Schools teaching basic electricity and mechanics need a small four-wheel electric car that pupils of twelve and up build themselves, drive across the classroom, take apart and rearrange. It is a bare robot car chassis: it runs straight when switched on and needs no steering or control. Pupils add their own parts to it later. Those parts have rows of holes at 5 mm pitch and should fit nearly anywhere on the deck.

The mechanical work must need only bare hands and one small screwdriver packed with the kit. The wiring may be soldered at the school's bench. Power comes from two AA cells (IEC LR6, up to 14.5 mm across and 50.5 mm long), which the school supplies and pupils change without tools. The car runs indoors on dry, smooth floors and has to cross floor joints and trim strips. It will be leaned on while cells are pressed in, and it will run into chair legs.

| Target | Value |
|---|---|
| Yearly volume | 50,000 kits |
| Built size, tool laid on top (storage tray) | at most 140 long, 130 wide, 60 mm high |
| Mass with tool, without cells | at most 85 g |
| Payload | two AA cells, 46 g |
| Supply and running power | 3 V, 0.42 W |
| Speed on a level floor at 3 V | 1 to 3 m/s |
| Clearance under the lowest point | at least 5 mm |
| Hand pressing the cells in, over their middle | 50 N downward |
| Side knock at the middle of a wheel | 15 N |
| Hardest push needed in assembly | 150 N |
| Factory cost, with tool, without cells | at most €1.80 |

## Design

**What the floor asks of the motor**

I start with the drive, because speed, power and mass pull against each other. With 74 g of car and 46 g of cells the weight is 0.120 × 9.81 = 1.18 N. I allow 5% of that for rolling and bearing drag on a smooth floor, about 0.06 N.

A brushed motor of frame 130 is the cheapest common motor for 3 V. I take a 7.5 ohm winding: 0.14 A running, so 3 × 0.14 = 0.42 W, and 0.4 A stalled. It gives 0.4 mN m running and 1.5 mN m stalled, and turns at 5,750 rpm free.

With 44 mm wheels straight on the shaft, the free speed would be 5,750 / 60 × π × 0.044 = 13 m/s, far too fast. Two stages of 5 to 1 would give 0.5 m/s, too slow. One stage of 5 to 1 gives 2.65 m/s free. The fuse adds about 0.6 ohm to the winding's 7.5. Running at 0.14 A the motor then turns at (3 − 0.14 × 8.1) / 0.0044 = 424 rad/s, or about 1.87 m/s at the floor. At 85% efficiency the wheels get 0.4 × 5 × 0.85 = 1.7 mN m, a pull of 0.077 N against the 0.06 N needed. Stalled, the pull is 0.27 N.

**One motor, one driven axle**

Two motors, one each side, would allow steering later. But a second motor adds 18 g, which takes 74 g to 92 g and over the limit, and two stalled motors would draw 0.8 A through a 0.5 A switch. Linking the axles would add gears or a belt and gain nothing on a level floor. So one motor drives one axle, with both wheels fast on it. The cost aim points the same way: a single pair of gears needs only a cover, no gearbox housing.

**The deck**

A single plate carries everything. A second deck of the same size would add 16 g before its spacers and break the mass limit. The cell tray lies across the car toward one end, 57.5 mm long, and the motor lies across it toward the other. They fit a plate of 75 × 90 mm on an 80 mm wheelbase.

Pupils' parts set the hole pitch at 5 mm. I put a second grid in the centres of the first, so that brackets, motor strap, switch and tray all find their screws on the grid. With the holes near the windows left out, 474 remain. Drilling them at a second each would take eight minutes a plate, so at this volume the plate is injection moulded in ABS with every hole cored at 1.9 mm. A 2.3 mm tapping screw cuts its own thread there.

The hand settles the thickness. The 50 N lands 25 mm from one axle and 55 mm from the other, so the bending moment is 50 × 25 × 55 / 80 = 859 N mm. Across a row of holes the 3 mm plate has about 48 mm of plastic left, which gives 12 MPa. The plate stands only on its corners and the holes concentrate stress, so I estimate 20 to 30 MPa at the window edges, to be tested. At 2 mm every figure is 2.25 times as high and the worst passes the yield of ABS.

**Carrying the axles**

Bearing lugs moulded under the plate would need side cores and would fix the axles' places for good. I use four identical brackets instead, stamped from 0.8 mm DC01 strip. Each has two screws on top of the plate and a leg that turns down past the edge. The axle runs directly in a 2.15 mm punched hole. At these loads a separate bush would add cost for little.

The leg hangs 0.05 mm from the plate's edge. A knock bends it only 15 × 5.5³ / (3 × 210,000 × 0.213) = 0.02 mm, so the edge doesn't back it and the stress is 15 × 5.5 / (5 × 0.8² / 6) = 155 MPa. Soft DC01 can yield at 140 MPa, so the strip has to become 1 mm thick, for 99 MPa, or harder.

The axles are 2 mm C45 wire, hard drawn, cut and nickel plated. Under the hand each free wheel carries 17 N about 9 mm outside its bracket: 17.2 × 8.85 / 0.785 = 194 MPa, easy for hard wire. The same force lifts the bracket's foot against its screws, with 17.2 × 2.95 / 0.555 = 91 MPa across the holes.

An HDPE sleeve pressed on outside each bracket limits the end play to 0.6 mm. In a knock the near sleeve passes the 15 N to its bracket.

**Keeping the gears in mesh without adjustment**

Pupils shouldn't have to set a gear mesh. The motor lies on its flat on the plate, 12.5 mm inboard of the driven axle and 13 mm above it, which puts the centres 18.03 mm apart. Acetal gears of module 0.5 with 12 and 60 teeth suit that. Bracket and strap have 2.4 mm holes on 2.3 mm screws, so the centres stay between 17.91 and 18.16 mm. With the axle's 0.08 mm of float on top, the closest mesh is 17.83 mm. Teeth with 0.12 mm of backlash and a dedendum of 1.35 modules would work only from 17.85 mm, too tight by 0.02 mm. So the teeth are slimmer, with 0.16 mm of backlash, and cut 0.05 mm deeper, at 1.45 modules. By calculation they work from 17.80 to 18.28 mm. That leaves 0.03 mm for the spread of bracket, can, plate and gears, which has to be summed before release, and the closest mesh has to be tested.

The gears stand just outside the plate. The pinion overlaps the wheel's outline, so the right driven wheel sits 4.5 mm further out than the others. The gear's tip radius of 15.4 mm leaves 6.6 mm to the floor on 44 mm wheels. This is the lowest point of the car and the reason for the wheel size.

An open mesh would catch hair and fingers. An ABS cover, held by two screws on the grid between tray and motor, reaches past the plate's edge and over the gear's upper quarter, with a bore round the pinion. It clears the teeth by 0.8 mm, too little for a finger, and the wheel closes its open side. Its mould needs one slide, for the screw holes.

The motor is held by a 0.5 mm steel strap, formed 0.2 mm lower than the can. Its four screws pull it down and leave it sprung. I estimate 75 N of clamping, to be tested.

**Fits that go on by hand**

Gears and wheels are pressed on plain shafts, with no flats, keys or glue. A tight bore over a hub's full length would be too stiff to push. So each bore starts with a 2.05 mm mouth that squares the piece, then grips at 1.94 mm over a short length: 1.1 mm in the gears and 2.2 mm in the wheels. The thinnest plated axle (1.991 mm) in the widest bore (1.972 mm) is still 0.019 mm tight. I estimate pushes of up to 75 N at the middle of the fits.

The wheels are PP cups with walls of about 1 mm, open toward the car so that one core forms the inside.

**Wiring and assembly**

Motor, slide switch, cell tray, fuse, screws and screwdriver are bought. All 17 screws are 4 mm long. The strap's outer pair stands right above the driven axle and ends 1 mm clear of it, so 5 mm ones would touch it.

Three 1.1 mm leads pass through grid holes and run under the plate between the axles. The switch hangs under the plate, with its knob about 2 mm proud on top.

A resettable fuse is soldered into the tray's plus lead, under the plate, in a shrink sleeve. It must pass the stalled motor's 0.4 A but cut off a short circuit, so I take one that holds 0.5 A and trips at 1 A. Both are to be tested, the short circuit with worn cells too.

Brackets go on first, then the gear cover and the switch. Each axle gets its right sleeve, the driven one also its gear, and slides through its brackets. The brief allows no ruler, so dark rings lasered on the axles show the places: 13.35 mm from the driven axle's right end for the sleeve and 9 mm for the gear, and 8.85 mm from the free axle's right end. Each piece is pushed on until its ring just shows. The left sleeve is pushed up against a slip of card that sets the play. The buyer has to allow that card, or a ring must replace it. Motor with pinion, strap, wheels and tray follow, and the leads are soldered last. The motor is set down further inboard and slides its pinion into the cover. Four screws release the motor again, though its two leads stay soldered.

**Check against the brief**

- Size: met. 124 mm long, 117 mm wide with end play, about 52 mm high with the screwdriver on the tray.
- Mass: met by estimate, 74 g. The gear cover adds 0.9 g, its screws 0.4 g and the fuse about 0.5 g to the 72 g of the rest. To be weighed.
- Cells: size met, 14.6 mm across each bay and 50.5 mm between the contacts with the spring pressed, and 46 g is small beside the hand load. Changing them by hand is to be tested.
- Power: met on the motor's rating, 0.42 W at 3 V.
- Speed: met by calculation, 1.87 m/s running and 2.65 m/s free. Real floor drag is to be tested.
- Straight run: not shown. With 0.125 mm of play at each bracket the axles can stand 4 × 0.125 / 76 = 0.0066 rad askew, a curve of 12 m radius. The drift is to be tested.
- Clearance: met, 6.6 mm under the gear. For trim strips, the moving car carries 0.21 J and a 5 mm lift takes 0.006 J; crossing one at speed is to be tested. From rest against a 5 mm strip the free wheels, with half the weight, need a push of 0.59 × 14 / 17 = 0.49 N, more than the stalled 0.27 N, so the car needs a run-up.
- Hand load: over the middle, bracket and axle hold by calculation. The plate's peak stress, the screws' threads and the wheels are to be tested. So is a press on the end of the outer cell, which puts about 30 N on one wheel, 32 N on its bracket and 170 MPa in the bracket's foot. Soft strip can yield there too; at 1 mm it would be 109 MPa.
- Side knock: missed in soft strip, 155 MPa against 140 MPa, until the bracket changes. The sleeve's grip at its loosest fit, after creep, is to be tested. What a chair leg hit head-on does to wheels and axles has to be worked out.
- Assembly push: met by calculation. With a grip of 1.8 mm the axle gear would take about 120 N at the middle of its fit, and the tightest pairing has 1.7 times the interference: 120 × 1.7 = 204 N. At 1.1 mm it takes 120 × 1.1 / 1.8 = 73 N, and 73 × 1.7 = 124 N at the tightest. PP is about half as stiff as acetal, so the wheels take about the same over 2.2 mm. The loosest pairing has 0.019 mm of interference where the middle one has 0.066 mm, and keeps 73 × 0.019 / 0.066 = 21 N. On the axle's 1 mm radius that is 21 mN m, against 1.5 × 5 = 7.5 mN m from the stalled motor. Friction is a guess, so the push, and the hold of the loosest pairing, are to be tested.
- Add-on parts: pitch met, 5 mm, except at the windows and under the fitted parts. Tray and motor alone cover (1,817 + 546) / 6,750 = 35% of the deck, and the buyer has to be asked whether that will do.
- Taking apart: how often threads and pressed bores can be used again is to be tested.
- Cost: not costed, and to be summed with the fuse and gear cover before release. One motor, one pair of gears without a gearbox, axles running in stamped brackets, four equal brackets and one screw length serve it.

These weak spots stay open. The hard wheels will probably slip before the motor stalls. With no differential, the driven wheels scrub in a turn. The cover leaves the rest of the gear open, and whether it keeps loose hair out of the mesh is to be tested; if not, the hood must reach further round. Only friction holds the motor endwise. Nothing on the plain axle stops the right sleeve or the gear at its place, so pupils have to watch for the rings. The tray hangs on one screw and can swing round it; its second floor hole also lies on the grid, so a second holder screw has to join the kit.

The model that follows draws neither the fuse in its lead nor the rings on the axles. Both belong in every kit.

design.py (build123d, millimetres) builds the pieces and their assembly, and ends with product, the parts list, where each made piece names the folder of its shop programs. Its other words: bodies: what moves as one, the first standing still; joins: how the copies of a body hold; joints: a tree, each at 0 in the pose drawn; holds_by: the pair that keeps a setting, or hand, or load; loose: taken away before the rest moves; flexible: thin and springy; stops: copies that meet at the end of a range; couples: gears, screws, belts and cables; rolls: how it runs on the floor; cables: drawn only; order: each copy with the way it comes from, and how far; show: about six seconds of the product at work; along: threaded on before the wire is fixed; carries: the load of its use; yearly: how many are made in a year; spec: the ratings, loads, sizes and flows of such a product; drives: what moves each axis; tools: tool points with their payload; tolerances: datums, sizes and fits that matter, by piece. Part 1 of 2:

FILE: design.py
"""DIY DC motor car: a perforated plate on two axles, one of them driven by a 130 motor through one spur stage.

x runs across the car, y along it toward the motor end, z up from the floor.
"""
from math import acos, asin, atan2, cos, degrees, hypot, pi, radians, sin, tan

from build123d import *


ON_BASE = (Align.CENTER, Align.CENTER, Align.MIN)
UNDER_BASE = (Align.CENTER, Align.CENTER, Align.MAX)
SIDES = (-1, 1)
DRAFT = 1.0
SLOPE = tan(radians(DRAFT))
LEAD_IN = 0.3

# Plate
PLATE_W, PLATE_L = 75.0, 90.0
PLATE_T = 3.0  # bears a hand that presses the cells in, and gives the screws their thread
PLATE_CORNER = 0.6
PLATE_EDGE_R = 0.5  # the upper edge lies inside the bend of each bracket
GRID = 5.0
GRID_COLUMNS, GRID_ROWS = 15, 18  # a second grid stands in the centres of the first
GRID_HOLE = 1.9
GRID_WEB = 0.9  # least plastic between a hole and a window
SWITCH_AT = (-30.0, 25.0)
SWITCH_WINDOW = (6.0, 11.0)
SIDE_WINDOW_AT = (28.0, -25.0)
SIDE_WINDOW = (10.0, 10.0)  # inner ends, under the holder

# Axles and sleeves
WHEELBASE = 80.0
AXLE_D = 2.0
AXLE_BAND = 0.015  # each way, as drawn, before plating
AXLE_DROP = 5.5  # from the plate's top face
SLEEVE_D, SLEEVE_L = 5.0, 3.5
END_PLAY = 0.6

# Pressed bores: each grips over so short a length that it goes on by hand, with up to 75 N at the middle of its fit
PRESS_BORE = AXLE_D - 0.06  # wheels and axle gear: tight on the thinnest drawn wire
SLEEVE_BORE = AXLE_D - 0.07  # softer, and it takes the side knocks
PINION_BORE = AXLE_D - 0.06  # on the motor's ground shaft
BORE_BAND = 0.032  # each way: the core pins are ground to suit at the first shots, and the bores are gauged
BORE_MOUTH = AXLE_D + 0.05  # ahead of the grip it slips over the shaft and squares the piece
HUB_GRIP, GEAR_GRIP, PINION_GRIP = 2.2, 1.1, 1.1

# Axle bracket: origin between its screws, on the plate; the leg hangs on the +x side
BRACKET_X = 35.0
BRACKET_T = 0.8
BRACKET_LOBE_R = 2.5  # the lobes end in a flat where the bend starts
BRACKET_HEEL, BRACKET_HEEL_L = 2.3, 8.8  # the straight inner edge
BRACKET_NECK = 5.0  # also the width of the leg, whose end is round about the axle
BRACKET_BEND_R = 0.4
BRACKET_CORNER = 0.4
BRACKET_GAP = 0.05  # the leg lies against the plate's edge, which squares it and backs it against a knock
BRACKET_BORE = AXLE_D + 0.15
SCREW_HOLE = 2.4  # close on the screws, so that the grid places bracket and strap within 0.05, and with them the mesh

# Wheel: z runs outward from the open rim
WHEEL_D, WHEEL_W = 44.0, 13.0
WHEEL_X = 43.0  # open rim, from the car's middle
GEAR_WHEEL_X = 47.5  # the wheel beside the gear stands further out
WHEEL_TURNS = (12, 0, 9, 0)
WHEEL_WALL, RIM_T = 1.0, 0.8
TREAD_R, TREAD_CROWN = 21.9, 0.1
TREAD_RIBS, RIB_R = 120, 0.9
RIB_FROM, RIB_TO = 3.8, 7.2  # the mould parts where the ribs begin
SIDEWALL_Z, SHOULDER_R = 11.0, 3.7
LUGS = 20
LUG_ROOT_W, LUG_TOP_W, LUG_EDGE_R = 4.8, 2.7, 1.4
LUG_OUTER_R, LUG_INNER_R, LUG_SHOULDER_R = 21.6, 16.8, 2.4
RING_R, RING_W, RING_Z, RING_LEAN = 16.0, 1.1, 12.0, 0.1
DISH_RIM_Z, DISH_FLOOR_Z, DISH_BULGE, CAP_R = 11.4, 9.4, 0.5, 4.5
SPOKE_PAIRS = 12
SPOKE_W, SPOKE_GAP = 0.8, 1.1
WINDOW_FROM, SLIT_FROM, WINDOW_TO = 7.4, 9.0, 14.6
FLUTE_W, FLUTE_FROM = 1.0, 3.8  # on both faces the spokes run on toward the hub as ribs
HUB_D, HUB_ROOT_Z = 5.0, 6.8
HUB_BORE_DEPTH = 8.0  # the axle is pushed home to its floor

# Gears: 60 / 12 gives 5 to 1 on centres of 18.03
# Wherever the screws leave them, the centres lie between 17.91 and 18.16, and the axle floats 0.08; the teeth run freely and overlap from 17.80 to 18.28
MODULE, PRESSURE_ANGLE, DEDENDUM, ROOT_FILLET = 0.5, 20.0, 1.45, 0.15
GEAR_TEETH, PINION_TEETH = 60, 12
SHIFT, BACKLASH = 0.25, 0.16  # the pinion takes the shift, the gear gives it
GEAR_X, GEAR_T = 43.0, 1.5
GEAR_HUB_D, GEAR_HUB_L = 5.0, 3.5
PINION_W = 5.0

# Gear cover: origin on the plate, in the car's middle; a foot between tray and motor, an arm past the motor, and a hood over the mesh
COVER_FROM, COVER_TO = 41.0, 46.0  # the hood, which is open toward the wheel
COVER_WALL, COVER_GAP = 1.2, 0.8
COVER_AT = (35.0, 10.0)  # between its screws
COVER_FOOT_X, COVER_FOOT_L = 31.7, 12.0
COVER_ARM_X, COVER_ARM_Y = 38.0, 24.7  # the arm's inner edge, and its end within the hood's rim
COVER_T, COVER_SEAT, COVER_HEAD_D, COVER_CORNER = 2.5, 1.0, 4.2, 2.0

# Motor, frame 130: z along the shaft from the front face, y across the flats
MOTOR_X, MOTOR_Y = 36.0, 27.5
MOTOR_D, MOTOR_FLATS = 20.0, 15.0
CAN_L, CAN_T, CAN_NOSE_R = 20.0, 0.5, 3.0
CAN_BOSS_D, CAN_BOSS_H = 6.15, 1.6
CAN_TAB_W, CAN_TAB_L = 2.4, 1.6
LANCE_L, LANCE_DEPTH = 1.0, 0.8  # a dent in each side stops the magnet
CAP_L, CAP_WALL, CAP_EDGE_R = 5.0, 1.3, 1.2
CAP_BOSS_D, CAP_BOSS_H = 9.6, 2.3
SHAFT_D, SHAFT_FRONT, SHAFT_REAR = 2.0, 9.4, 28.0
BRUSH_X, BRUSH_W, BRUSH_T, BRUSH_LUG = 3.9, 2.2, 0.15, 6.8
KEEPER_W, KEEPER_L, KEEPER_T = 6.6, 2.8, 0.3
KEEPER_SLOT = (2.0, 0.5, 0.8)  # in the cap, behind the keeper: across, along, deep
SOLDER_D, SOLDER_H = 2.0, 0.8  # the bead on each lug
JOURNAL_D = SHAFT_D + 0.04
MAGNET_R, MAGNET_L, MAGNET_ARC, MAGNET_Z = 6.7, 12.0, 90.0, -9.5
CLIP_WIRE, CLIP_SEAT_R = 0.6, 8.3
POLES, ROTOR_R, ROTOR_HUB_R, SHOE_R, POLE_W, SLOT_W = 3, 6.3, 2.3, 5.5, 2.4, 1.6
CORE_L, INSULATOR_T = 8.5, 0.4  # 17 laminations of 0.5
COIL_FROM, COIL_TO, COIL_BUILD = 2.4, 4.6, 1.6
COMMUTATOR_D, SEGMENT_T, SEGMENT_GAP = 4.0, 0.3, 0.5
COMMUTATOR_FROM, COMMUTATOR_TO = -23.3, -17.5
SPACER_D, ROTOR_PLAY = 3.4, 0.15

# Motor strap: origin on the plate under the motor's axis
STRAP_X = 25.0
STRAP_W = 10.0
STRAP_T = 0.5
STRAP_HOLES, STRAP_SPAN, STRAP_CORNER = 25.0, 31.4, 2.0
STRAP_PAD, STRAP_RISE = 7.6, 5.0  # the dished middle presses on the can; its wings rise by 5 degrees
STRAP_PINCH = 0.2  # the middle is formed so much lower than the can is high; screwed down, it beds on the can and stays sprung, with about 75 N
STRAP_WRAP = 40.0  # degrees that each leg follows the can
STRAP_BEND_R, STRAP_FOOT_R = 0.6, 0.25

# Slide switch SS12F15G5: origin in the middle of its top face, which lies against the plate
SWITCH_EARS, SWITCH_EAR_HOLE, SWITCH_L, SWITCH_W = 15.0, 2.4, 19.5, 5.8
SWITCH_BOX_L, SWITCH_BOX_H, SWITCH_T = 11.0, 5.0, 0.4
SWITCH_BASE_T, SWITCH_PIN = 1.0, (0.4, 1.4, 4.8)
SWITCH_TRAVEL = 3.0  # also the pitch of the pins
KNOB_W, KNOB_L, KNOB_H = 3.6, 4.0, 5.0  # it stands 2 above the plate, the tips of the switch's screws 0.6
SLIDER_L, SLIDER_H, SLIDER_PLAY = 7.0, 2.6, 0.1

# Holder for two IEC LR6 (AA) cells, 14.5 x 50.5 at most: origin under its middle
HOLDER_Y = -15.0  # square to the plate, with both floor holes on the grid
HOLDER_L, HOLDER_W, HOLDER_H = 57.5, 31.6, 16.0
HOLDER_CORNER, HOLDER_END_T = 5.0, 1.7
HOLDER_FLOOR = 1.4
BAY_PITCH, BAY_R, BAY_Z = 15.0, 7.3, 9.2
LIP_FROM, LIP_TO, LIP_ARC, LIP_CORNER = 8.8, 24.5, 55.0, 1.5
DIVIDER_L, DIVIDER_T, DIVIDER_H = 47.0, 1.0, 5.0
LEDGE_L, LEDGE_FROM, LEDGE_H = 15.0, 11.3, 2.6  # a step at the foot of each low side wall, clear of the cell
END_WINDOW_X, END_WINDOW = 25.4, (2.2, 6.5)
END_SLOT_Z, END_SLOT = 12.5, (1.2, 4.0)
PAD_X, PAD_D, PAD_H = 19.0, 4.5, 0.5  # the cells lie on these, level with the screw's head
FIXING_HOLE, FIXING_RECESS_D, FIXING_SEAT = 3.2, 5.0, 0.7
LEAD_Y, LEAD_Z, LEAD_HOLE = 2.0, 6.8, 1.5

# Holder contacts
EYELET_D, EYELET_BORE, EYELET_HOLE = 2.4, 1.6, 2.5
EYELET_HEAD_D, EYELET_HEAD_H = 4.4, 0.5
EYELET_ROLL_D, EYELET_ROLL_H, EYELET_GRIP = 3.6, 0.35, 1.6
EYELET_RECESS_D = 4.8
TAG_T, TAG_D, TAG_TAIL_W, TAG_HOLE = 0.3, 5.0, 2.2, 1.0
LINK_W = 1.2
SPRING_WIRE, SPRING_L, SPRING_TURNS = 0.5, 10.5, 4  # free; the longest cell presses it to 2.5, with about 8 N
SPRING_BASE_R, SPRING_TIP_R = 3.5, 2.2
SPRING_EYE_R = 1.5

# Leads
LEAD_D = 1.1
LEAD_BEND, LEAD_BOW = 3.7, 1.2  # out of the holder's end wall they curve down, and bow out beyond their holes
MOTOR_HOLE_X, HOLDER_HOLE_X = 5.0, -30.0  # the grid columns that they pass through
LOOM_DROP = 3.5  # they run so close under the plate as their bends allow, between the axles

# Tapping screws for plastics
SCREW_D, SCREW_PITCH = 2.3, 0.8
SCREW_HEAD_D, SCREW_HEAD_H = 3.7, 1.4
SCREW_L = 4.0  # one length for all; the strap's far screws end 1 above the axle
WASHER_D, WASHER_T, WASHER_DOME_D, WASHER_HEAD_H = 4.8, 0.4, 3.4, 1.2

# Screwdriver: z from the butt to the tip
HANDLE_D, HANDLE_L, HANDLE_HEX_L = 8.0, 53.5, 9.0
HANDLE_NOSE_D, HANDLE_NOSE_L, HANDLE_BLEND_R = 5.0, 3.0, 3.0
GROOVES, GROOVE_FROM, GROOVE_PITCH, GROOVE_W, GROOVE_DEPTH = 3, 12.0, 2.7, 1.2, 0.4
BLADE_D, BLADE_OUT, BLADE_POINT, BLADE_WING = 2.0, 31.5, 1.6, 0.4
BLADE_IN = 15.0
DRIVER_AT, DRIVER_YAW = (-41.2, -16.3), 3.0

# Places worked out from the sizes
AXLE_Y, AXLE_Z = WHEELBASE / 2, WHEEL_D / 2
DECK = AXLE_Z + AXLE_DROP
UNDERSIDE = DECK - PLATE_T
MOTOR_Z = DECK + MOTOR_FLATS / 2
RATIO = GEAR_TEETH / PINION_TEETH
PINION_X = MOTOR_X + SHAFT_FRONT - PINION_W  # flush with the shaft's end
AXLE_END, GEAR_AXLE_END = WHEEL_X + HUB_BORE_DEPTH, GEAR_WHEEL_X + HUB_BORE_DEPTH
MESH_ANGLE = degrees(atan2(MOTOR_Z - AXLE_Z, MOTOR_Y - AXLE_Y))
BRACKET_LEG = PLATE_W / 2 + BRACKET_GAP - BRACKET_X  # from the screws to the leg's inner face
BRACKET_REACH = BRACKET_LEG - BRACKET_BEND_R  # and to the start of the bend
SLEEVE_X = BRACKET_X + BRACKET_LEG + BRACKET_T + END_PLAY / 2
BRUSH_Z = -CAN_L - KEEPER_L + BRUSH_W / 2
SOLDER_X = (BRUSH_X + BRUSH_LUG) / 2
BAY_Y = BAY_PITCH / 2
HOLDER_WALL = HOLDER_W / 2 - BAY_Y - BAY_R
LIP_TIP = BAY_Y + BAY_R * cos(radians(LIP_ARC))
HOLDER_INSIDE = HOLDER_L / 2 - HOLDER_END_T
TAG_L = hypot(BAY_Y - LEAD_Y, BAY_Z - LEAD_Z)
TAG_ANGLE = degrees(atan2(BAY_Z - LEAD_Z, BAY_Y - LEAD_Y))


def polar(r, angle):
    return r * cos(radians(angle)), r * sin(radians(angle))


def corners_at(sketch, *points):
    """The corners of a sketch that lie nearest to the given points."""
    return [sketch.vertices().sort_by_distance(p)[0] for p in points]


# ---------------------------------------------------------------- chassis


def plate_windows():
    x, y = SIDE_WINDOW_AT
    return [(SWITCH_AT, SWITCH_WINDOW), ((x, y), SIDE_WINDOW), ((-x, y), SIDE_WINDOW)]


def grid_holes():
    """Both grids, less the holes that would break into a window."""
    spots = [*GridLocations(GRID, GRID, GRID_COLUMNS, GRID_ROWS), *GridLocations(GRID, GRID, GRID_COLUMNS - 1, GRID_ROWS - 1)]
    keep = GRID_HOLE / 2 + GRID_WEB
    return [s for s in spots if all(abs(s.position.X - x) > w / 2 + keep or abs(s.position.Y - y) > l / 2 + keep for (x, y), (w, l) in plate_windows())]


def make_plate():
    holes = grid_holes()
    with BuildPart() as plate:
        with BuildSketch():
            RectangleRounded(PLATE_W, PLATE_L, PLATE_CORNER)
        extrude(amount=PLATE_T, taper=DRAFT)
        fillet(plate.edges().group_by(Axis.Z)[-1], PLATE_EDGE_R)
        for at, size in plate_windows():
            with BuildSketch(Plane.XY.offset(PLATE_T)), Locations(at):
                RectangleRounded(*size, PLATE_CORNER)
            extrude(amount=-PLATE_T, taper=DRAFT, mode=Mode.SUBTRACT)
        with Locations(holes):
            Cylinder(GRID_HOLE / 2, 3 * PLATE_T, mode=Mode.SUBTRACT)
    return plate.part


def bracket_foot():
    """The outline from above: the foot, whose lobes end where the bend starts, and the neck."""
    with BuildSketch() as foot:
        with GridLocations(0, GRID, 1, 2):
            Circle(BRACKET_LOBE_R)
        with Locations((-BRACKET_HEEL, 0)):
            Rectangle(BRACKET_HEEL, BRACKET_HEEL_L, align=(Align.MIN, Align.CENTER))
            Rectangle(BRACKET_HEEL + BRACKET_REACH, 3 * GRID, align=(Align.MIN, Align.CENTER), mode=Mode.INTERSECT)
        Rectangle(BRACKET_LEG + 2 * BRACKET_T, BRACKET_NECK, align=(Align.MIN, Align.CENTER))
        fillet(corners_at(foot, *[(BRACKET_REACH, s * BRACKET_NECK / 2) for s in SIDES]), BRACKET_CORNER)
    return foot.sketch


def bracket_leg():
    """The leg's outline: x runs down from the end of the bend."""
    eye = AXLE_DROP - BRACKET_BEND_R
    with BuildSketch() as leg:
        Rectangle(eye, BRACKET_NECK, align=(Align.MIN, Align.CENTER))
        with Locations((eye, 0)):
            Circle(BRACKET_NECK / 2)
    return leg.sketch


def make_axle_bracket():
    foot, leg = bracket_foot(), bracket_leg()
    hanging = Plane((BRACKET_LEG, 0, -BRACKET_BEND_R), x_dir=(0, 0, -1), z_dir=(1, 0, 0))
    with BuildPart() as bracket:
        with Locations((BRACKET_REACH, 0)):
            Box(2 * GRID, 3 * GRID, BRACKET_T, align=(Align.MAX, Align.CENTER, Align.MIN))
        with BuildSketch(Plane.YZ.offset(BRACKET_REACH)):
            Rectangle(3 * GRID, BRACKET_T, align=(Align.CENTER, Align.MIN))
        revolve(axis=Axis((BRACKET_REACH, 0, -BRACKET_BEND_R), (0, 1, 0)), revolution_arc=90)
        with BuildSketch(Plane.XY.offset(-AXLE_DROP)):
            add(foot)
            with GridLocations(0, GRID, 1, 2):
                Circle(SCREW_HOLE / 2, mode=Mode.SUBTRACT)
        extrude(amount=2 * AXLE_DROP, mode=Mode.INTERSECT)
        with BuildSketch(hanging):
            add(leg)
            with Locations((AXLE_DROP - BRACKET_BEND_R, 0)):
                Circle(BRACKET_BORE / 2, mode=Mode.SUBTRACT)
        extrude(amount=BRACKET_T)
    return bracket.part


def strap_bends():
    """One half of the strap from its middle out: (flat before the bend, angle, inside radius), and the foot's flat. A positive angle turns upward."""
    r, rise, knee = MOTOR_D / 2, radians(STRAP_RISE), radians(STRAP_RISE + 90 - STRAP_WRAP)
    crease = (STRAP_BEND_R + STRAP_T) * tan(rise / 2)
    shoulder = STRAP_BEND_R * tan(knee / 2)
    wy, wz = polar(r, STRAP_WRAP)
    dy, dz = wy - STRAP_PAD / 2, wz - (MOTOR_FLATS / 2 - STRAP_PINCH)
    wing = (dy * cos(radians(STRAP_WRAP)) + dz * sin(radians(STRAP_WRAP))) / cos(radians(STRAP_WRAP) - rise)
    slant = (dy * sin(rise) - dz * cos(rise)) / cos(radians(STRAP_WRAP) - rise)
    foot = STRAP_FOOT_R + STRAP_T
    bends = [
        (STRAP_PAD / 2 - crease, STRAP_RISE, STRAP_BEND_R),
        (wing - crease - shoulder, -degrees(knee), STRAP_BEND_R),
        (slant - shoulder, -STRAP_WRAP, r),
        (MOTOR_FLATS / 2 - foot, 90, STRAP_FOOT_R),
    ]
    return bends, STRAP_SPAN / 2 - r - foot


def make_motor_strap():
    bends, foot = strap_bends()
    with BuildPart() as strap:
        with BuildSketch(Plane.YZ):
            with BuildLine():
                at, heading = Vector(0, MOTOR_FLATS - STRAP_PINCH + STRAP_T / 2), 0
                for flat, angle, radius in bends:
                    run = PolarLine(at, flat, heading)
                    at, heading = JernArc(run @ 1, run % 1, radius + STRAP_T / 2, angle) @ 1, heading + angle
                PolarLine(at, foot, heading)
                mirror(about=Plane.YZ)
                offset(amount=STRAP_T / 2, kind=Kind.INTERSECTION)
            make_face()
        extrude(amount=STRAP_W / 2, both=True)
        with BuildSketch():
            RectangleRounded(STRAP_W, STRAP_SPAN, STRAP_CORNER)
            with GridLocations(GRID, STRAP_HOLES, 2, 2):
                Circle(SCREW_HOLE / 2, mode=Mode.SUBTRACT)
        extrude(amount=MOTOR_D, mode=Mode.INTERSECT)
    return strap.part


def make_gear_cover():
    """The hood follows the gear's upper quarter on the motor's side, and a bore in it lets the pinion slide in."""
    gear_at, gear_room = (AXLE_Y, -AXLE_DROP), MODULE * (GEAR_TEETH / 2 + 1 - SHIFT) + COVER_GAP
    pinion_at, pinion_room = (MOTOR_Y, MOTOR_FLATS / 2), MODULE * (PINION_TEETH / 2 + 1 + SHIFT) + COVER_GAP
    near, far = COVER_AT[1] - COVER_FOOT_L / 2, COVER_AT[1] + COVER_FOOT_L / 2
    with BuildPart() as cover:
        with BuildSketch() as foot:
            Polygon((COVER_FOOT_X, near), (COVER_TO, near), (COVER_TO, COVER_ARM_Y), (COVER_ARM_X, COVER_ARM_Y), (COVER_ARM_X, far), (COVER_FOOT_X, far), align=None)
            fillet(foot.vertices().group_by(Axis.Y)[0], COVER_CORNER)
        extrude(amount=COVER_T)
        with BuildSketch(Plane.YZ.offset(COVER_FROM)):
            with Locations(gear_at):
                Circle(gear_room + COVER_WALL)
            with Locations((AXLE_Y, 0)):
                Rectangle(2 * gear_room, 2 * gear_room, align=(Align.MAX, Align.MIN), mode=Mode.INTERSECT)
            with Locations(pinion_at):
                Circle(pinion_room + COVER_WALL)
        extrude(amount=COVER_TO - COVER_FROM)
        with BuildSketch(Plane.YZ.offset(GEAR_X - COVER_GAP)), Locations(gear_at):
            Circle(gear_room)
        extrude(amount=COVER_TO, mode=Mode.SUBTRACT)
        with BuildSketch(Plane.YZ), Locations(pinion_at):
            Circle(pinion_room)
        extrude(amount=2 * COVER_TO, mode=Mode.SUBTRACT)
        with Locations((*COVER_AT, COVER_T)), GridLocations(0, GRID, 1, 2):
            CounterBoreHole(SCREW_HOLE / 2, COVER_HEAD_D / 2, COVER_T - COVER_SEAT)
    return cover.part


# ---------------------------------------------------------------- running gear


def axle_rod(right_end):
    """Origin in the car's middle."""
    with BuildPart() as axle:
        with BuildSketch(Plane.XY.offset(-AXLE_END)):
            Circle(AXLE_D / 2)
        extrude(amount=AXLE_END + right_end)
        chamfer(axle.edges().filter_by(GeomType.CIRCLE), LEAD_IN)
    return axle.part


def make_driven_axle():
    return axle_rod(GEAR_AXLE_END)


def make_free_axle():
    return axle_rod(AXLE_END)


def pressed_bore(bore, depth, grip):
    """From z = 0 upward: a chamfer, the mouth, a short cone, and the length that grips."""
    mouth, start = BORE_MOUTH / 2, depth - grip
    with BuildPart() as room:
        with BuildSketch(Plane.XZ):
            Polygon((0, 0), (mouth + LEAD_IN, 0), (mouth, LEAD_IN), (mouth, start - LEAD_IN), (bore / 2, start), (bore / 2, depth), (0, depth), align=None)
        revolve(axis=Axis.Z)
    return room.part


def make_sleeve():
    with BuildPart() as sleeve:
        Cone(SLEEVE_D / 2, SLEEVE_D / 2 - SLEEVE_L * SLOPE, SLEEVE_L, align=ON_BASE)
        fillet(sleeve.edges().filter_by(GeomType.CIRCLE).sort_by(Axis.Z)[-1], LEAD_IN)
        Hole(SLEEVE_BORE / 2)
        chamfer(sleeve.edges().filter_by(GeomType.CIRCLE).filter_by(lambda e: abs(e.radius - SLEEVE_BORE / 2) < 1e-3), LEAD_IN)
    return sleeve.part


def wheel_lug(inset=0.0):
    """One lug on the +x side: it carries the tread on over the shoulder and stands proud of the side wall. Inset, it is the pocket that cores the lug."""
    root, tip, top = LUG_ROOT_W / 2 - inset, LUG_TOP_W / 2 - inset * 0.8, WHEEL_W - inset
    ring, outer = RING_R - RING_W / 2 + inset, LUG_OUTER_R - inset
    with BuildPart() as lug:
        with BuildSketch(Plane.YZ) as across:
            Polygon((-root, RIB_TO), (root, RIB_TO), (tip, top), (-tip, top), align=None)
            fillet(across.vertices().group_by(Axis.Y)[-1], LUG_EDGE_R - inset)
        extrude(amount=WHEEL_D / 2)
        with BuildSketch(Plane.XZ) as along:
            over = top + TREAD_CROWN
            Polygon((ring - RING_LEAN, RIB_TO), (outer, RIB_TO), (outer - 2 * TREAD_CROWN, over), (LUG_INNER_R + inset / 2, over), (ring, DISH_RIM_Z - inset / 2), align=None)
            fillet(along.vertices().group_by(Axis.Y)[-1].sort_by(Axis.X)[-1], LUG_SHOULDER_R - inset)
        extrude(amount=LUG_ROOT_W, both=True, mode=Mode.INTERSECT)
    return lug.part


def wheel_flutes():
    """The hollows between the spokes' roots, from the hub out to the windows."""
    length = WINDOW_FROM + FLUTE_W - FLUTE_FROM
    with BuildSketch() as flutes:
        with PolarLocations(FLUTE_FROM + length / 2, SPOKE_PAIRS, start_angle=180 / SPOKE_PAIRS):
            SlotOverall(length, FLUTE_W)
    return flutes.sketch


def wheel_room():
    """The hollow of the cup, round the hub and under the spokes."""
    pocket = wheel_lug(WHEEL_WALL)  # keeps the lugs from sinking
    flutes, under = wheel_flutes(), SIDEWALL_Z - WHEEL_WALL
    rim, shoulder = (TREAD_R - TREAD_CROWN - RIM_T, 0), (TREAD_R - 2 * TREAD_CROWN - WHEEL_WALL, under)
    with BuildPart() as room:
        with BuildSketch(Plane.XZ) as section:
            with BuildLine():
                Polyline((HUB_D / 2, HUB_ROOT_Z), (HUB_D / 2 - HUB_ROOT_Z * SLOPE, 0), rim, shoulder, (WINDOW_TO, under))
                SagittaArc((HUB_D / 2, HUB_ROOT_Z), (WINDOW_TO, under), DISH_BULGE)
            make_face()
            fillet(corners_at(section, shoulder), SHOULDER_R - WHEEL_WALL)
            fillet(corners_at(section, (HUB_D / 2, HUB_ROOT_Z)), WHEEL_WALL / 2)
        revolve(axis=Axis.Z)
        with PolarLocations(0, LUGS):
            add(pocket)
        extrude(flutes, amount=DISH_FLOOR_Z - WHEEL_WALL, dir=(0, 0, 1))
    return room.part


def wheel_openings():
    """The slit of the twin spoke on +x, and the window beside it."""
    pair, step = SPOKE_GAP + 2 * SPOKE_W, 360 / SPOKE_PAIRS
    with BuildSketch() as openings:
        with BuildLine():
            Polyline((0, 0), (WHEEL_D, 0), polar(WHEEL_D, step), close=True)
        make_face()
        offset(amount=-pair / 2)
        Circle(WINDOW_TO, mode=Mode.INTERSECT)
        Circle(WINDOW_FROM, mode=Mode.SUBTRACT)
        fillet(openings.vertices(), SPOKE_W / 2)
        with Locations(((SLIT_FROM + WINDOW_TO) / 2, 0)):
            SlotOverall(WINDOW_TO - SLIT_FROM, SPOKE_GAP)
    return openings.sketch


def make_wheel():
    room, lug, openings, flutes = wheel_room(), wheel_lug(), wheel_openings(), wheel_flutes()
    bore = pressed_bore(PRESS_BORE, HUB_BORE_DEPTH, HUB_GRIP)
    ring_in = RING_R - RING_W
    shoulder = (TREAD_R - 2 * TREAD_CROWN, SIDEWALL_Z)
    with BuildPart() as wheel:
        with BuildSketch(Plane.XZ) as section:
            with BuildLine():
                Polyline((CAP_R, DISH_FLOOR_Z), (0, DISH_FLOOR_Z), (0, 0), (TREAD_R - TREAD_CROWN, 0), (TREAD_R, RIB_FROM), shoulder,
                         (RING_R, SIDEWALL_Z), (RING_R - RING_LEAN, RING_Z), (ring_in + RING_LEAN, RING_Z), (ring_in, DISH_RIM_Z))
                SagittaArc((CAP_R, DISH_FLOOR_Z), (ring_in, DISH_RIM_Z), DISH_BULGE)
            make_face()
            fillet(corners_at(section, shoulder), SHOULDER_R)
        revolve(axis=Axis.Z)
        with PolarLocations(0, LUGS):
            add(lug)
        with Locations((0, 0, RIB_FROM)), PolarLocations(WHEEL_D / 2 - RIB_R, TREAD_RIBS):
            Cone(RIB_R, RIB_R - TREAD_CROWN, RIB_TO - RIB_FROM, rotation=(0, 0, 180), align=ON_BASE)
        add(room, mode=Mode.SUBTRACT)
        with BuildSketch(Plane.XY.offset(HUB_ROOT_Z)), PolarLocations(0, SPOKE_PAIRS):
            add(openings)
        extrude(amount=WHEEL_W, mode=Mode.SUBTRACT)
        with BuildSketch(Plane.XY.offset(DISH_FLOOR_Z)):
            add(flutes)
        extrude(amount=WHEEL_W, mode=Mode.SUBTRACT)
        add(bore, mode=Mode.SUBTRACT)
    return wheel.part


def gear_outline(teeth, shift):
    """Involute teeth, one of them on +x; each wheel is thinned by half the backlash."""
    angle, pitch_r = radians(PRESSURE_ANGLE), MODULE * teeth / 2
    base_r, tip_r, root_r = pitch_r * cos(angle), pitch_r + MODULE * (1 + shift), pitch_r - MODULE * (DEDENDUM - shift)
    half = (pi / 2 + 2 * shift * tan(angle) - BACKLASH / 2 / MODULE) / teeth + tan(angle) - angle
    start = max(base_r, root_r - ROOT_FILLET / 3)
    radii = [start + (tip_r - start) * (k / 5) ** 1.5 for k in range(6)]
    flank = [polar(r, degrees(half - tan(acos(base_r / r)) + acos(base_r / r))) for r in radii]
    with BuildSketch() as tooth:
        with BuildLine():
            Line((0, 0), flank[0])
            Spline(*flank)
            mirror(about=Plane.XZ)
            ThreePointArc(flank[-1], (tip_r, 0), (flank[-1][0], -flank[-1][1]))
        make_face()
        Circle(root_r - ROOT_FILLET, mode=Mode.SUBTRACT)
    with BuildSketch() as outline:
        Circle(root_r)
        with PolarLocations(0, teeth):
            add(tooth.sketch)
        fillet(outline.vertices().filter_by(lambda v: abs(hypot(v.X, v.Y) - root_r) < 1e-3), ROOT_FILLET)
    return outline.sketch


def make_axle_gear():
    teeth, bore = gear_outline(GEAR_TEETH, -SHIFT), pressed_bore(PRESS_BORE, GEAR_HUB_L, GEAR_GRIP)
    with BuildPart() as gear:
        extrude(teeth, amount=GEAR_T, dir=(0, 0, 1))
        Cone(GEAR_HUB_D / 2, GEAR_HUB_D / 2 - GEAR_HUB_L * SLOPE, GEAR_HUB_L, align=ON_BASE)
        fillet(gear.faces().filter_by(Plane.XY).sort_by(Axis.Z)[1].inner_wires()[0].edges(), GEAR_T / 3)
        add(bore, mode=Mode.SUBTRACT)
    return gear.part


def make_pinion():
    teeth, bore = gear_outline(PINION_TEETH, SHIFT), pressed_bore(PINION_BORE, PINION_W, PINION_GRIP)
    with BuildPart() as pinion:
        extrude(teeth, amount=PINION_W, dir=(0, 0, 1))
        add(bore, mode=Mode.SUBTRACT)
    return pinion.part


# ---------------------------------------------------------------- bought: cell holder


def holder_lip():
    """One lip (+x, +y): it curls from the side wall over the cell."""
    with BuildPart() as lip:
        with BuildSketch(Plane.XY.offset(BAY_Z)), Locations((0, BAY_Y + BAY_R)):
            Rectangle(HOLDER_L, HOLDER_WALL, align=(Align.CENTER, Align.MIN))
        revolve(axis=Axis((0, BAY_Y, BAY_Z), (1, 0, 0)), revolution_arc=LIP_ARC)
        with BuildSketch(Plane.XY.offset(BAY_Z)), Locations((LIP_FROM, LIP_TIP - LEAD_IN)):
            RectangleRounded(LIP_TO - LIP_FROM, HOLDER_W / 2, LIP_CORNER, align=(Align.MIN, Align.MIN))
        extrude(amount=BAY_R, taper=DRAFT, mode=Mode.INTERSECT)
    return lip.part


def four_ways(piece):
    """A feature of the (+x, +y) quarter, in all four quarters."""
    pair = [piece, piece.mirror(Plane.YZ)]
    return pair + [p.mirror(Plane.XZ) for p in pair]


def holder_section(half, bottom, top, radius, closed):
    """Across the tray: widest at the cells' axes."""
    low, high = half - (BAY_Z - bottom) * SLOPE, half - (top - BAY_Z) * SLOPE
    upper = [(high, top), (-high, top)] if closed else []
    with BuildSketch() as section:
        Polygon((-low, bottom), (low, bottom), (half, BAY_Z), *upper, (-half, BAY_Z), align=None)
        rows = section.vertices().group_by(Axis.Y)
        fillet(rows[0] + rows[-1] if closed else rows[0], radius)
    return section.sketch


def holder_room():
    """All between the end walls that lies over the floor and the low side walls."""
    trough = holder_section(BAY_Y + BAY_R, HOLDER_FLOOR, BAY_Z, HOLDER_CORNER - HOLDER_WALL, False)
    with BuildPart() as room:
        with BuildSketch(Plane.YZ):
            add(trough)
            with Locations((0, BAY_Z)):
                Rectangle(2 * HOLDER_W, HOLDER_H, align=(Align.CENTER, Align.MIN))
        extrude(amount=HOLDER_INSIDE, both=True)
    return room.part


def contact_seats():
    """(end, bay, spring or not) of the four contacts: the cells lie head to tail."""
    return [(end, bay, end == bay) for end in SIDES for bay in SIDES]


def end_plane(end, x, y, z):
    """A plane across the tray at that end, with its normal into the tray."""
    return Plane((end * x, y, z), x_dir=(0, -end, 0), z_dir=(-end, 0, 0))


def eyelet_recess(spring):
    """Depth of the recess outside, which leaves every eyelet the same grip."""
    return HOLDER_END_T + TAG_T + SPRING_WIRE * spring - EYELET_GRIP


def make_holder_tray():
    outer = holder_section(HOLDER_W / 2, 0, HOLDER_H, HOLDER_CORNER, True)
    room, lips = holder_room(), four_ways(holder_lip())
    with BuildPart() as tray:
        with BuildSketch(Plane.YZ):
            add(outer)
        extrude(amount=HOLDER_L / 2, both=True)
        add(room, mode=Mode.SUBTRACT)
        add(lips)
        with BuildSketch(Plane.XY.offset(HOLDER_FLOOR)):
            SlotOverall(DIVIDER_L, DIVIDER_T)
        extrude(amount=DIVIDER_H - HOLDER_FLOOR, taper=DRAFT)
        with BuildSketch(Plane.YZ):
            add(outer)
            Rectangle(HOLDER_W, 2 * LEDGE_H, mode=Mode.INTERSECT)
            Rectangle(2 * LEDGE_FROM, 2 * HOLDER_H, mode=Mode.SUBTRACT)
        extrude(amount=LEDGE_L / 2, both=True)
        with Locations((0, 0, HOLDER_FLOOR)), GridLocations(2 * PAD_X, BAY_PITCH, 2, 2):
            Cone(PAD_D / 2, PAD_D / 2 - PAD_H / 2, PAD_H, align=ON_BASE)
        with BuildSketch(), GridLocations(2 * END_WINDOW_X, BAY_PITCH, 2, 2):
            RectangleRounded(*END_WINDOW, LEAD_IN)
        extrude(amount=HOLDER_FLOOR, mode=Mode.SUBTRACT)
        with Locations((0, 0, HOLDER_FLOOR)), GridLocations(0, BAY_PITCH, 1, 2):
            CounterBoreHole(FIXING_HOLE / 2, FIXING_RECESS_D / 2, HOLDER_FLOOR - FIXING_SEAT)
        for end, bay, spring in contact_seats():
            with Locations(end_plane(end, HOLDER_L / 2, bay * BAY_Y, BAY_Z)):
                Cylinder(EYELET_HOLE / 2, 2 * HOLDER_END_T, align=ON_BASE, mode=Mode.SUBTRACT)
                Cylinder(EYELET_RECESS_D / 2, eyelet_recess(spring), align=ON_BASE, mode=Mode.SUBTRACT)
        with Locations(*[end_plane(-1, HOLDER_L / 2, s * LEAD_Y, LEAD_Z) for s in SIDES]):
            Cylinder(LEAD_HOLE / 2, 2 * HOLDER_END_T, align=ON_BASE, mode=Mode.SUBTRACT)
        with Locations(end_plane(1, HOLDER_L / 2, 0, END_SLOT_Z)):
            Box(*END_SLOT, 2 * HOLDER_END_T, align=ON_BASE, mode=Mode.SUBTRACT)
    return tray.part


def make_eyelet():
    """As set: the head bears on z = 0, and the tail is rolled over beyond the grip."""
    with BuildPart() as eyelet:
        Cylinder(EYELET_HEAD_D / 2, EYELET_HEAD_H, align=ON_BASE)
        Cylinder(EYELET_D / 2, EYELET_GRIP, align=UNDER_BASE)
        with Locations((0, 0, -EYELET_GRIP)):
            Cylinder(EYELET_ROLL_D / 2, EYELET_ROLL_H, align=UNDER_BASE)
        rims = eyelet.edges().filter_by(GeomType.CIRCLE).sort_by(Axis.Z)
        fillet([rims[0], rims[-1]], EYELET_ROLL_H * 0.7)
        Hole(EYELET_BORE / 2)
    return eyelet.part


def make_solder_tag():
    with BuildPart() as tag:
        with BuildSketch() as outline:
            Circle(TAG_D / 2)
            with Locations((TAG_L / 2, 0)):
                SlotCenterToCenter(TAG_L, TAG_TAIL_W)
            fillet(corners_at(outline, *[(TAG_D / 2, s * TAG_TAIL_W / 2) for s in SIDES]), TAG_TAIL_W / 2)
            Circle(EYELET_HOLE / 2, mode=Mode.SUBTRACT)
            with Locations((TAG_L, 0)):
                Circle(TAG_HOLE / 2, mode=Mode.SUBTRACT)
        extrude(amount=TAG_T)
    return tag.part


def make_series_link():
    with BuildPart() as link:
        with BuildSketch() as outline:
            Rectangle(BAY_PITCH, LINK_W)
            with GridLocations(BAY_PITCH, 0, 2, 1):
                Circle(TAG_D / 2)
            fillet(outline.vertices().filter_by(lambda v: abs(abs(v.Y) - LINK_W / 2) < 1e-3), LINK_W)
            with GridLocations(BAY_PITCH, 0, 2, 1):
                Circle(EYELET_HOLE / 2, mode=Mode.SUBTRACT)
        extrude(amount=TAG_T)
    return link.part


def spring_coils():
    """Half turns from the eye outward: (radius, rise). The eye and the base lie flat; the cone narrows evenly to a closed tip."""
    halves, step = 2 * SPRING_TURNS, (SPRING_BASE_R - SPRING_TIP_R) / (2 * SPRING_TURNS)
    rise = (SPRING_L - SPRING_WIRE) / (halves - 1)
    flat = [(SPRING_EYE_R, 0), ((SPRING_EYE_R + SPRING_BASE_R) / 2, 0), (SPRING_BASE_R - step / 2, 0)]
    return flat + [(SPRING_BASE_R - step * (k + 0.5), rise * (k < halves)) for k in range(1, halves + 1)]


def make_contact_spring():
    points, x, z, way = [], SPRING_EYE_R, SPRING_WIRE / 2, 1
    for radius, rise in spring_coils():
        for k in range(6):
            u, v = polar(way * radius, 30 * k)
            points.append((x - way * radius + u, v, z + rise * k / 6))
        x, z, way = x - 2 * way * radius, z + rise, -way
    with BuildPart() as spring:
        with BuildLine():
            wire = Spline(*points, (x, 0, z))
        with BuildSketch(Plane(wire @ 0, z_dir=wire % 0)):
            Circle(SPRING_WIRE / 2)
        sweep()
    return spring.part


# ---------------------------------------------------------------- bought: motor


def motor_outline(inset=0.0):
    with BuildSketch() as outline:
        Circle(MOTOR_D / 2 - inset)
        Rectangle(MOTOR_D + 1, MOTOR_FLATS - 2 * inset, mode=Mode.INTERSECT)
        fillet(outline.vertices().filter_by(lambda v: abs(v.Y) > 1), max(1 - inset, 0.3))
    return outline.sketch


def motor_drum(inset, front, rear, front_r=0.0, rear_r=0.0):
    """A length of the motor's flat-sided body, rounded at an end."""
    outline = motor_outline(inset)
    with BuildPart() as drum:
        with Locations((0, 0, rear)):
            Cylinder(MOTOR_D / 2 - inset + 0.01, front - rear, align=ON_BASE)
        fillet(drum.edges().filter_by(GeomType.CIRCLE).sort_by(Axis.Z)[-1 if front_r else 0], front_r or rear_r)
        with BuildSketch(Plane.XY.offset(rear)):
            add(outline)
        extrude(amount=front - rear, mode=Mode.INTERSECT)
    return drum.part


def can_tabs():
    """The two tabs that hold the end cap, sunk into its sides."""
    with BuildPart() as tabs:
        with BuildSketch(Plane.XY.offset(-CAN_L)):
            Circle(MOTOR_D / 2 - CAN_T / 2)
            Circle(MOTOR_D / 2 - 3 * CAN_T / 2, mode=Mode.SUBTRACT)
            Rectangle(MOTOR_D, CAN_TAB_W, mode=Mode.INTERSECT)
        extrude(amount=-CAN_TAB_L)
    return tabs.part


def make_motor_can():
    outer, inner = motor_drum(0, 0, -CAN_L, CAN_NOSE_R), motor_drum(CAN_T, -CAN_T, -CAN_L, CAN_NOSE_R - CAN_T)
    tabs, stop = can_tabs(), MAGNET_Z + MAGNET_L / 2
    with BuildPart() as can:
        add(outer)
        Cylinder(CAN_BOSS_D / 2, CAN_BOSS_H, align=ON_BASE)
        fillet(can.edges().sort_by(Axis.Z)[-1], CAN_T)
        add(inner, mode=Mode.SUBTRACT)
        with Locations((0, 0, -CAN_T)):
            Cylinder(CAN_BOSS_D / 2 - CAN_T, CAN_BOSS_H, align=ON_BASE, mode=Mode.SUBTRACT)
        Hole(SPACER_D / 2)
        add(tabs)
        for radius, mode in ((MOTOR_D / 2 - CAN_T / 2, Mode.ADD), (MOTOR_D / 2 + CAN_T / 2, Mode.SUBTRACT)):
            with BuildSketch(Plane.XZ):
                Polygon((radius, stop), (radius, stop + LANCE_L), (radius - LANCE_DEPTH, stop), align=None)
                mirror(about=Plane.YZ)
            extrude(amount=CAN_TAB_W / 2, both=True, mode=mode)
    return can.part


def brush_section():
    """The +x brush: its lug lies on the cap's top flat, its leaf on the commutator."""
    top, root = MOTOR_FLATS / 2 + BRUSH_T / 2, Vector(BRUSH_X, MOTOR_FLATS / 2 - 2 * CAP_WALL)
    touch = Vector(polar((COMMUTATOR_D + BRUSH_T) / 2, degrees(atan2(root.Y, root.X) - acos((COMMUTATOR_D + BRUSH_T) / 2 / root.length))))
    with BuildSketch() as section:
        with BuildLine():
            FilletPolyline((BRUSH_LUG, top), (BRUSH_X, top), root, touch + (touch - root) * 0.3, radius=BRUSH_T)
            offset(amount=BRUSH_T / 2)
        make_face()
    return section.sketch


def make_motor_brush():
    section = brush_section()
    with BuildPart() as brush:
        extrude(section, amount=BRUSH_W / 2, both=True)
        with BuildSketch(Plane.XZ.offset(-MOTOR_FLATS / 2 - BRUSH_T)), Locations((SOLDER_X, 0)):
            Circle(SOLDER_D / 2)
        extrude(amount=-SOLDER_H)
        fillet(brush.edges().sort_by(Axis.Y)[-1], SOLDER_H * 0.9)
    return brush.part


def make_motor_brush_keeper():
    with BuildPart() as keeper:
        with Locations((0, MOTOR_FLATS / 2 + KEEPER_T / 2, -CAN_L - KEEPER_L / 2)):
            Box(KEEPER_W, KEEPER_T, KEEPER_L)
    return keeper.part


def make_motor_end_cap():
    rear = -CAN_L - CAP_L
    outer, tabs = motor_drum(0, -CAN_L, rear, rear_r=CAP_EDGE_R), can_tabs()
    spigot, hollow = motor_outline(CAN_T), motor_outline(CAP_WALL + CAN_T)
    with BuildPart() as cap:
        add(outer)
        with BuildSketch(Plane.XY.offset(-CAN_L)):
            add(spigot)
        extrude(amount=CAP_WALL)
        with BuildSketch(Plane.XY.offset(rear)):
            Circle(CAP_BOSS_D / 2)
        extrude(amount=-CAP_BOSS_H)
        fillet(cap.edges().sort_by(Axis.Z)[0], CAP_EDGE_R / 2)
        with Locations((0, MOTOR_FLATS / 2, rear)):
            Box(2 * BRUSH_X, 2 * KEEPER_T, CAP_L - KEEPER_L, align=ON_BASE)
        with Locations(Plane((0, MOTOR_FLATS / 2 + KEEPER_T, -CAN_L - KEEPER_L), x_dir=(1, 0, 0), z_dir=(0, 1, 0))):
            Box(*KEEPER_SLOT, align=(Align.CENTER, Align.MIN, Align.MAX), mode=Mode.SUBTRACT)
        with BuildSketch(Plane.XY.offset(rear + CAP_WALL)):
            add(hollow)
        extrude(amount=CAP_L, mode=Mode.SUBTRACT)
        with Locations((0, MOTOR_FLATS / 2, BRUSH_Z)), GridLocations(2 * BRUSH_X, 0, 2, 1):
            Box(BRUSH_T, 4 * CAP_WALL, BRUSH_W, mode=Mode.SUBTRACT)
        with Locations((0, 0, -CAN_L)), GridLocations(MOTOR_D, 0, 2, 1):
            Box(2 * CAN_T, CAN_TAB_W, CAN_TAB_L, align=UNDER_BASE, mode=Mode.SUBTRACT)
        add(tabs, mode=Mode.SUBTRACT)
        Hole(JOURNAL_D / 2, depth=2 * SHAFT_REAR)
    return cap.part


def ring(outside, bore, bottom, top):
    with BuildPart() as piece:
        with BuildSketch(Plane.XY.offset(bottom)):
            Circle(outside / 2)
            Circle(bore / 2, mode=Mode.SUBTRACT)
        extrude(amount=top - bottom)
    return piece.part


def make_motor_bush():
    return ring(CAN_BOSS_D - 2 * CAN_T, JOURNAL_D, -2 * CAN_T, CAN_BOSS_H - CAN_T)


def make_motor_magnet():
    with BuildPart() as magnet:
        with BuildSketch(Plane.XZ.rotated((0, 0, -MAGNET_ARC / 2))), Locations((MAGNET_R, MAGNET_Z)):
            Rectangle(MOTOR_D / 2 - CAN_T - MAGNET_R, MAGNET_L, align=(Align.MIN, Align.CENTER))
        revolve(axis=Axis.Z, revolution_arc=MAGNET_ARC)
    return magnet.part


def make_motor_magnet_clip():
    """A hairpin that spreads the two magnets against the can."""
    x, y = polar(CLIP_SEAT_R, MAGNET_ARC / 2)
    u, v = polar(CLIP_WIRE / 2, MAGNET_ARC / 2 + 90)
    x, y, bow = x + u, y + v, MAGNET_Z - MAGNET_L / 2 - 3 * CLIP_WIRE
    with BuildPart() as clip:
        with BuildLine():
            FilletPolyline((x, y, MAGNET_Z + MAGNET_L / 3), (x, y, bow), (-x, y, bow), (-x, y, MAGNET_Z + MAGNET_L / 3), radius=3 * CLIP_WIRE)
        with BuildSketch(Plane((x, y, MAGNET_Z + MAGNET_L / 3))):
            Circle(CLIP_WIRE / 2)
        sweep()
    return clip.part


def make_motor_shaft():
    with BuildPart() as shaft:
        with Locations((0, 0, -SHAFT_REAR)):
            Cylinder(SHAFT_D / 2, SHAFT_REAR + SHAFT_FRONT, align=ON_BASE)
        chamfer(shaft.edges().filter_by(GeomType.CIRCLE), LEAD_IN)
    return shaft.part


def rotor_slice(length):
    with BuildPart() as core:
        with BuildSketch():
            Circle(ROTOR_R)
            Circle(SHOE_R, mode=Mode.SUBTRACT)
            with PolarLocations(ROTOR_R, POLES, start_angle=180 / POLES):
                Rectangle(ROTOR_R / 2, SLOT_W, mode=Mode.SUBTRACT)
            with PolarLocations(SHOE_R / 2, POLES):
                Rectangle(SHOE_R, POLE_W)
            Circle(ROTOR_HUB_R)
            Circle(SHAFT_D / 2, mode=Mode.SUBTRACT)
        extrude(amount=length / 2, both=True)
    return core.part


def make_motor_core():
    return rotor_slice(CORE_L)


def make_motor_insulator():
    return rotor_slice(INSULATOR_T)


def make_motor_coil():
    length = CORE_L + 2 * INSULATOR_T
    with BuildPart() as coil:
        with BuildSketch(Plane.YZ.offset(COIL_FROM)):
            RectangleRounded(POLE_W + 2 * COIL_BUILD, length + 2 * COIL_BUILD, COIL_BUILD)
            Rectangle(POLE_W, length, mode=Mode.SUBTRACT)
        extrude(amount=COIL_TO - COIL_FROM)
    return coil.part


def make_motor_commutator_hub():
    with BuildPart() as hub:
        with Locations((0, 0, COMMUTATOR_TO)):
            Cylinder(COMMUTATOR_D / 2 - SEGMENT_T, COMMUTATOR_TO + CAN_L + CAP_L - CAP_WALL - ROTOR_PLAY, align=UNDER_BASE)
            Cylinder(ROTOR_HUB_R, MAGNET_Z - CORE_L / 2 - INSULATOR_T - COMMUTATOR_TO, align=ON_BASE)
        Hole(SHAFT_D / 2, depth=2 * SHAFT_REAR)
    return hub.part


def make_motor_segment():
    """A third of the commutator, with the riser that its coils are soldered to."""
    arc, r = 360 / POLES - degrees(SEGMENT_GAP / (COMMUTATOR_D / 2)), COMMUTATOR_D / 2
    coil_end = MAGNET_Z - CORE_L / 2 - INSULATOR_T - COIL_BUILD
    with BuildPart() as segment:
        with BuildSketch(Plane.XZ.rotated((0, 0, -arc / 2))), Locations((r, COMMUTATOR_FROM)):
            Rectangle(SEGMENT_T, COMMUTATOR_TO - COMMUTATOR_FROM, align=(Align.MAX, Align.MIN))
        revolve(axis=Axis.Z, revolution_arc=arc)
        with BuildSketch(Plane.XZ):
            out, low = COIL_FROM + 2 * SEGMENT_T, COMMUTATOR_TO - SEGMENT_T
            Polygon((r - SEGMENT_T / 2, low), (out + SEGMENT_T, low), (out + SEGMENT_T, coil_end), (out, coil_end), (out, COMMUTATOR_TO), (r - SEGMENT_T / 2, COMMUTATOR_TO), align=None)
        extrude(amount=SEGMENT_T, both=True)
    return segment.part


def make_motor_spacer():
    return ring(SPACER_D, SHAFT_D, MAGNET_Z + CORE_L / 2 + INSULATOR_T, -2 * CAN_T - ROTOR_PLAY)


# ---------------------------------------------------------------- bought: switch, screws, screwdriver


def make_switch_frame():
    with BuildPart() as frame:
        with BuildSketch():
            RectangleRounded(SWITCH_W, SWITCH_L, SWITCH_W / 4)
            with GridLocations(0, SWITCH_EARS, 1, 2):
                Circle(SWITCH_EAR_HOLE / 2, mode=Mode.SUBTRACT)
        extrude(amount=-SWITCH_T)
        Box(SWITCH_W, SWITCH_BOX_L, SWITCH_BOX_H, align=UNDER_BASE)
        with Locations((0, 0, -SWITCH_T)):
            Box(SWITCH_W - 2 * SWITCH_T, SWITCH_BOX_L - 2 * SWITCH_T, SWITCH_BOX_H, align=UNDER_BASE, mode=Mode.SUBTRACT)
        Box(KNOB_W + 2 * SLIDER_PLAY, KNOB_L + SWITCH_TRAVEL, SWITCH_T, align=UNDER_BASE, mode=Mode.SUBTRACT)
        with Locations((0, 0, -SWITCH_BOX_H)), GridLocations(SWITCH_W - 3 * SWITCH_T, SLIDER_L, 2, 2):
            Box(3 * SWITCH_T, 3 * SWITCH_T, SWITCH_T, align=UNDER_BASE)
    return frame.part


def make_switch_base():
    with BuildPart() as base:
        with BuildSketch(Plane.XY.offset(-SWITCH_BOX_H)):
            Rectangle(SWITCH_W - 2 * SWITCH_T, SWITCH_BOX_L - 2 * SWITCH_T)
            with GridLocations(0, SWITCH_TRAVEL, 1, 3):
                Rectangle(*SWITCH_PIN[:2], mode=Mode.SUBTRACT)
        extrude(amount=SWITCH_BASE_T)
    return base.part


def make_switch_pin():
    with BuildPart() as pin:
        Box(*SWITCH_PIN, align=UNDER_BASE)
        with BuildSketch(Plane.YZ), Locations((0, SWITCH_PIN[1] / 2 - SWITCH_PIN[2])):
            Circle(SWITCH_PIN[1] / 4)
        extrude(amount=SWITCH_PIN[0], both=True, mode=Mode.SUBTRACT)
    return pin.part


def make_switch_slider():
    with BuildPart() as slider:
        with Locations((0, 0, -SWITCH_T - SLIDER_PLAY / 2)):
            Box(SWITCH_W - 2 * (SWITCH_T + SLIDER_PLAY), SLIDER_L, SLIDER_H, align=UNDER_BASE)
            Box(KNOB_W, KNOB_L, KNOB_H + SWITCH_T, align=ON_BASE)
        chamfer(slider.edges().group_by(Axis.Z)[-1], LEAD_IN)
    return slider.part

def make_switch_contact():
    """A sprung bridge under the slider, which joins the middle pin to one of its neighbours."""
    top, bottom = -SWITCH_T - SLIDER_PLAY / 2 - SLIDER_H, SWITCH_BASE_T - SWITCH_BOX_H + SWITCH_T
    with BuildPart() as contact:
        with BuildSketch(Plane.YZ), Locations((0, (top + bottom) / 2)):
            RectangleRounded(SWITCH_TRAVEL + SWITCH_PIN[1] / 2, top - bottom, BRUSH_T)
            offset(amount=-BRUSH_T, mode=Mode.SUBTRACT)
        extrude(amount=SWITCH_PIN[1] / 2, both=True)
    return contact.part


def tapping_screw(length, head_d, head_h, washer_d=0.0):
    with BuildPart() as recess:
        with Locations((0, 0, head_h)):
            Cone(head_d / 10, head_d / 3, head_h * 0.8, align=UNDER_BASE)
        with BuildSketch(), PolarLocations(0, 2, angular_range=180):
            Rectangle(head_d, head_d / 7)
        extrude(amount=head_h, mode=Mode.INTERSECT)
    with BuildPart() as screw:
        Cylinder(head_d / 2, head_h, align=ON_BASE)
        fillet(screw.edges().sort_by(Axis.Z)[-1], head_h * 0.65)
        if washer_d:
            Cylinder(washer_d / 2, WASHER_T, align=ON_BASE)
        Cylinder(SCREW_D / 2, length, align=UNDER_BASE)
        chamfer(screw.edges().sort_by(Axis.Z)[0], SCREW_PITCH * 0.6)
        add(recess.part, mode=Mode.SUBTRACT)
    return screw.part


def make_screw():
    return tapping_screw(SCREW_L, SCREW_HEAD_D, SCREW_HEAD_H)


def make_holder_screw():
    return tapping_screw(SCREW_L, WASHER_DOME_D, WASHER_HEAD_H, WASHER_D)


def make_screwdriver_handle():
    with BuildPart() as handle:
        with BuildSketch():
            RegularPolygon(HANDLE_D / 2, 6, rotation=30)
        extrude(amount=HANDLE_HEX_L)
        chamfer(handle.edges().group_by(Axis.Z)[0], LEAD_IN)
        with BuildSketch(Plane.XZ) as section:
            shoulder = (HANDLE_D / 2, HANDLE_L - HANDLE_NOSE_L)
            Polygon((0, HANDLE_HEX_L), (HANDLE_D / 2 - 2 * LEAD_IN, HANDLE_HEX_L), (HANDLE_D / 2, HANDLE_HEX_L + 4 * LEAD_IN), shoulder, (HANDLE_NOSE_D / 2, HANDLE_L), (0, HANDLE_L), align=None)
            fillet(corners_at(section, shoulder), HANDLE_BLEND_R)
            with Locations(*[(HANDLE_D / 2, GROOVE_FROM + k * GROOVE_PITCH) for k in range(GROOVES)]):
                RectangleRounded(2 * GROOVE_DEPTH, GROOVE_W, GROOVE_DEPTH / 2, mode=Mode.SUBTRACT)
        revolve(axis=Axis.Z)
        with Locations((0, 0, HANDLE_L)):
            Hole(BLADE_D / 2, depth=BLADE_IN)
    return handle.part


def make_screwdriver_blade():
    tip = HANDLE_L + BLADE_OUT
    with BuildPart() as flute:
        with BuildSketch(Plane.XY.offset(tip)), Locations((BLADE_WING / 2, BLADE_WING / 2)):
            Rectangle(BLADE_D, BLADE_D, align=(Align.MIN, Align.MIN))
        extrude(amount=3 * BLADE_D, dir=(0.12, 0.12, -1))
    with BuildPart() as blade:
        with BuildSketch(Plane.XZ):
            Polygon((0, HANDLE_L - BLADE_IN), (BLADE_D / 2, HANDLE_L - BLADE_IN), (BLADE_D / 2, tip - BLADE_POINT), (BLADE_WING / 2, tip), (0, tip), align=None)
        revolve(axis=Axis.Z)
        with PolarLocations(0, 4):
            add(flute.part, mode=Mode.SUBTRACT)
    return blade.part


# ---------------------------------------------------------------- assembly


def across(x, y, z, side=1, turn=0.0):
    """Lays a piece's z across the car, outward on that side; its x is turned from +y toward +z."""
    return Location(Plane((side * x, y, z), x_dir=(0, *polar(1, turn)), z_dir=(side, 0, 0)))


def screwdriver_place():
    """The handle lies on the holder's left end wall, the blade on its right one."""
    step = (HANDLE_D - BLADE_D) / 2
    tilt = asin(step / (HOLDER_L / 2 + HOLDER_INSIDE))
    height = DECK + HOLDER_H + BLADE_D / 2 / cos(tilt) + (HOLDER_L / 2 - DRIVER_AT[0]) * tan(tilt)
    way = Vector(*polar(cos(tilt), DRIVER_YAW), -sin(tilt))
    return Location(Plane((*DRIVER_AT, height), x_dir=(*polar(1, DRIVER_YAW + 90), 0), z_dir=way))


MOTOR = across(MOTOR_X, MOTOR_Y, MOTOR_Z)
SWITCH = Location((*SWITCH_AT, UNDERSIDE))
HOLDER = Location((0, HOLDER_Y, DECK))
CORNERS = [(side, end * AXLE_Y) for end in (1, -1) for side in SIDES]  # driven left and right, then free left and right
PIN_TOP = SWITCH_BASE_T - SWITCH_BOX_H + SWITCH_T
PIN_EYE = PIN_TOP + SWITCH_PIN[1] / 2 - SWITCH_PIN[2]


def contact(end, bay, lift, turn=0.0):
    """On the inside of an end wall, on a cell's axis, lifted off the wall."""
    return HOLDER * Location(end_plane(end, HOLDER_INSIDE - lift, bay * BAY_Y, BAY_Z)) * Rot(0, 0, turn)
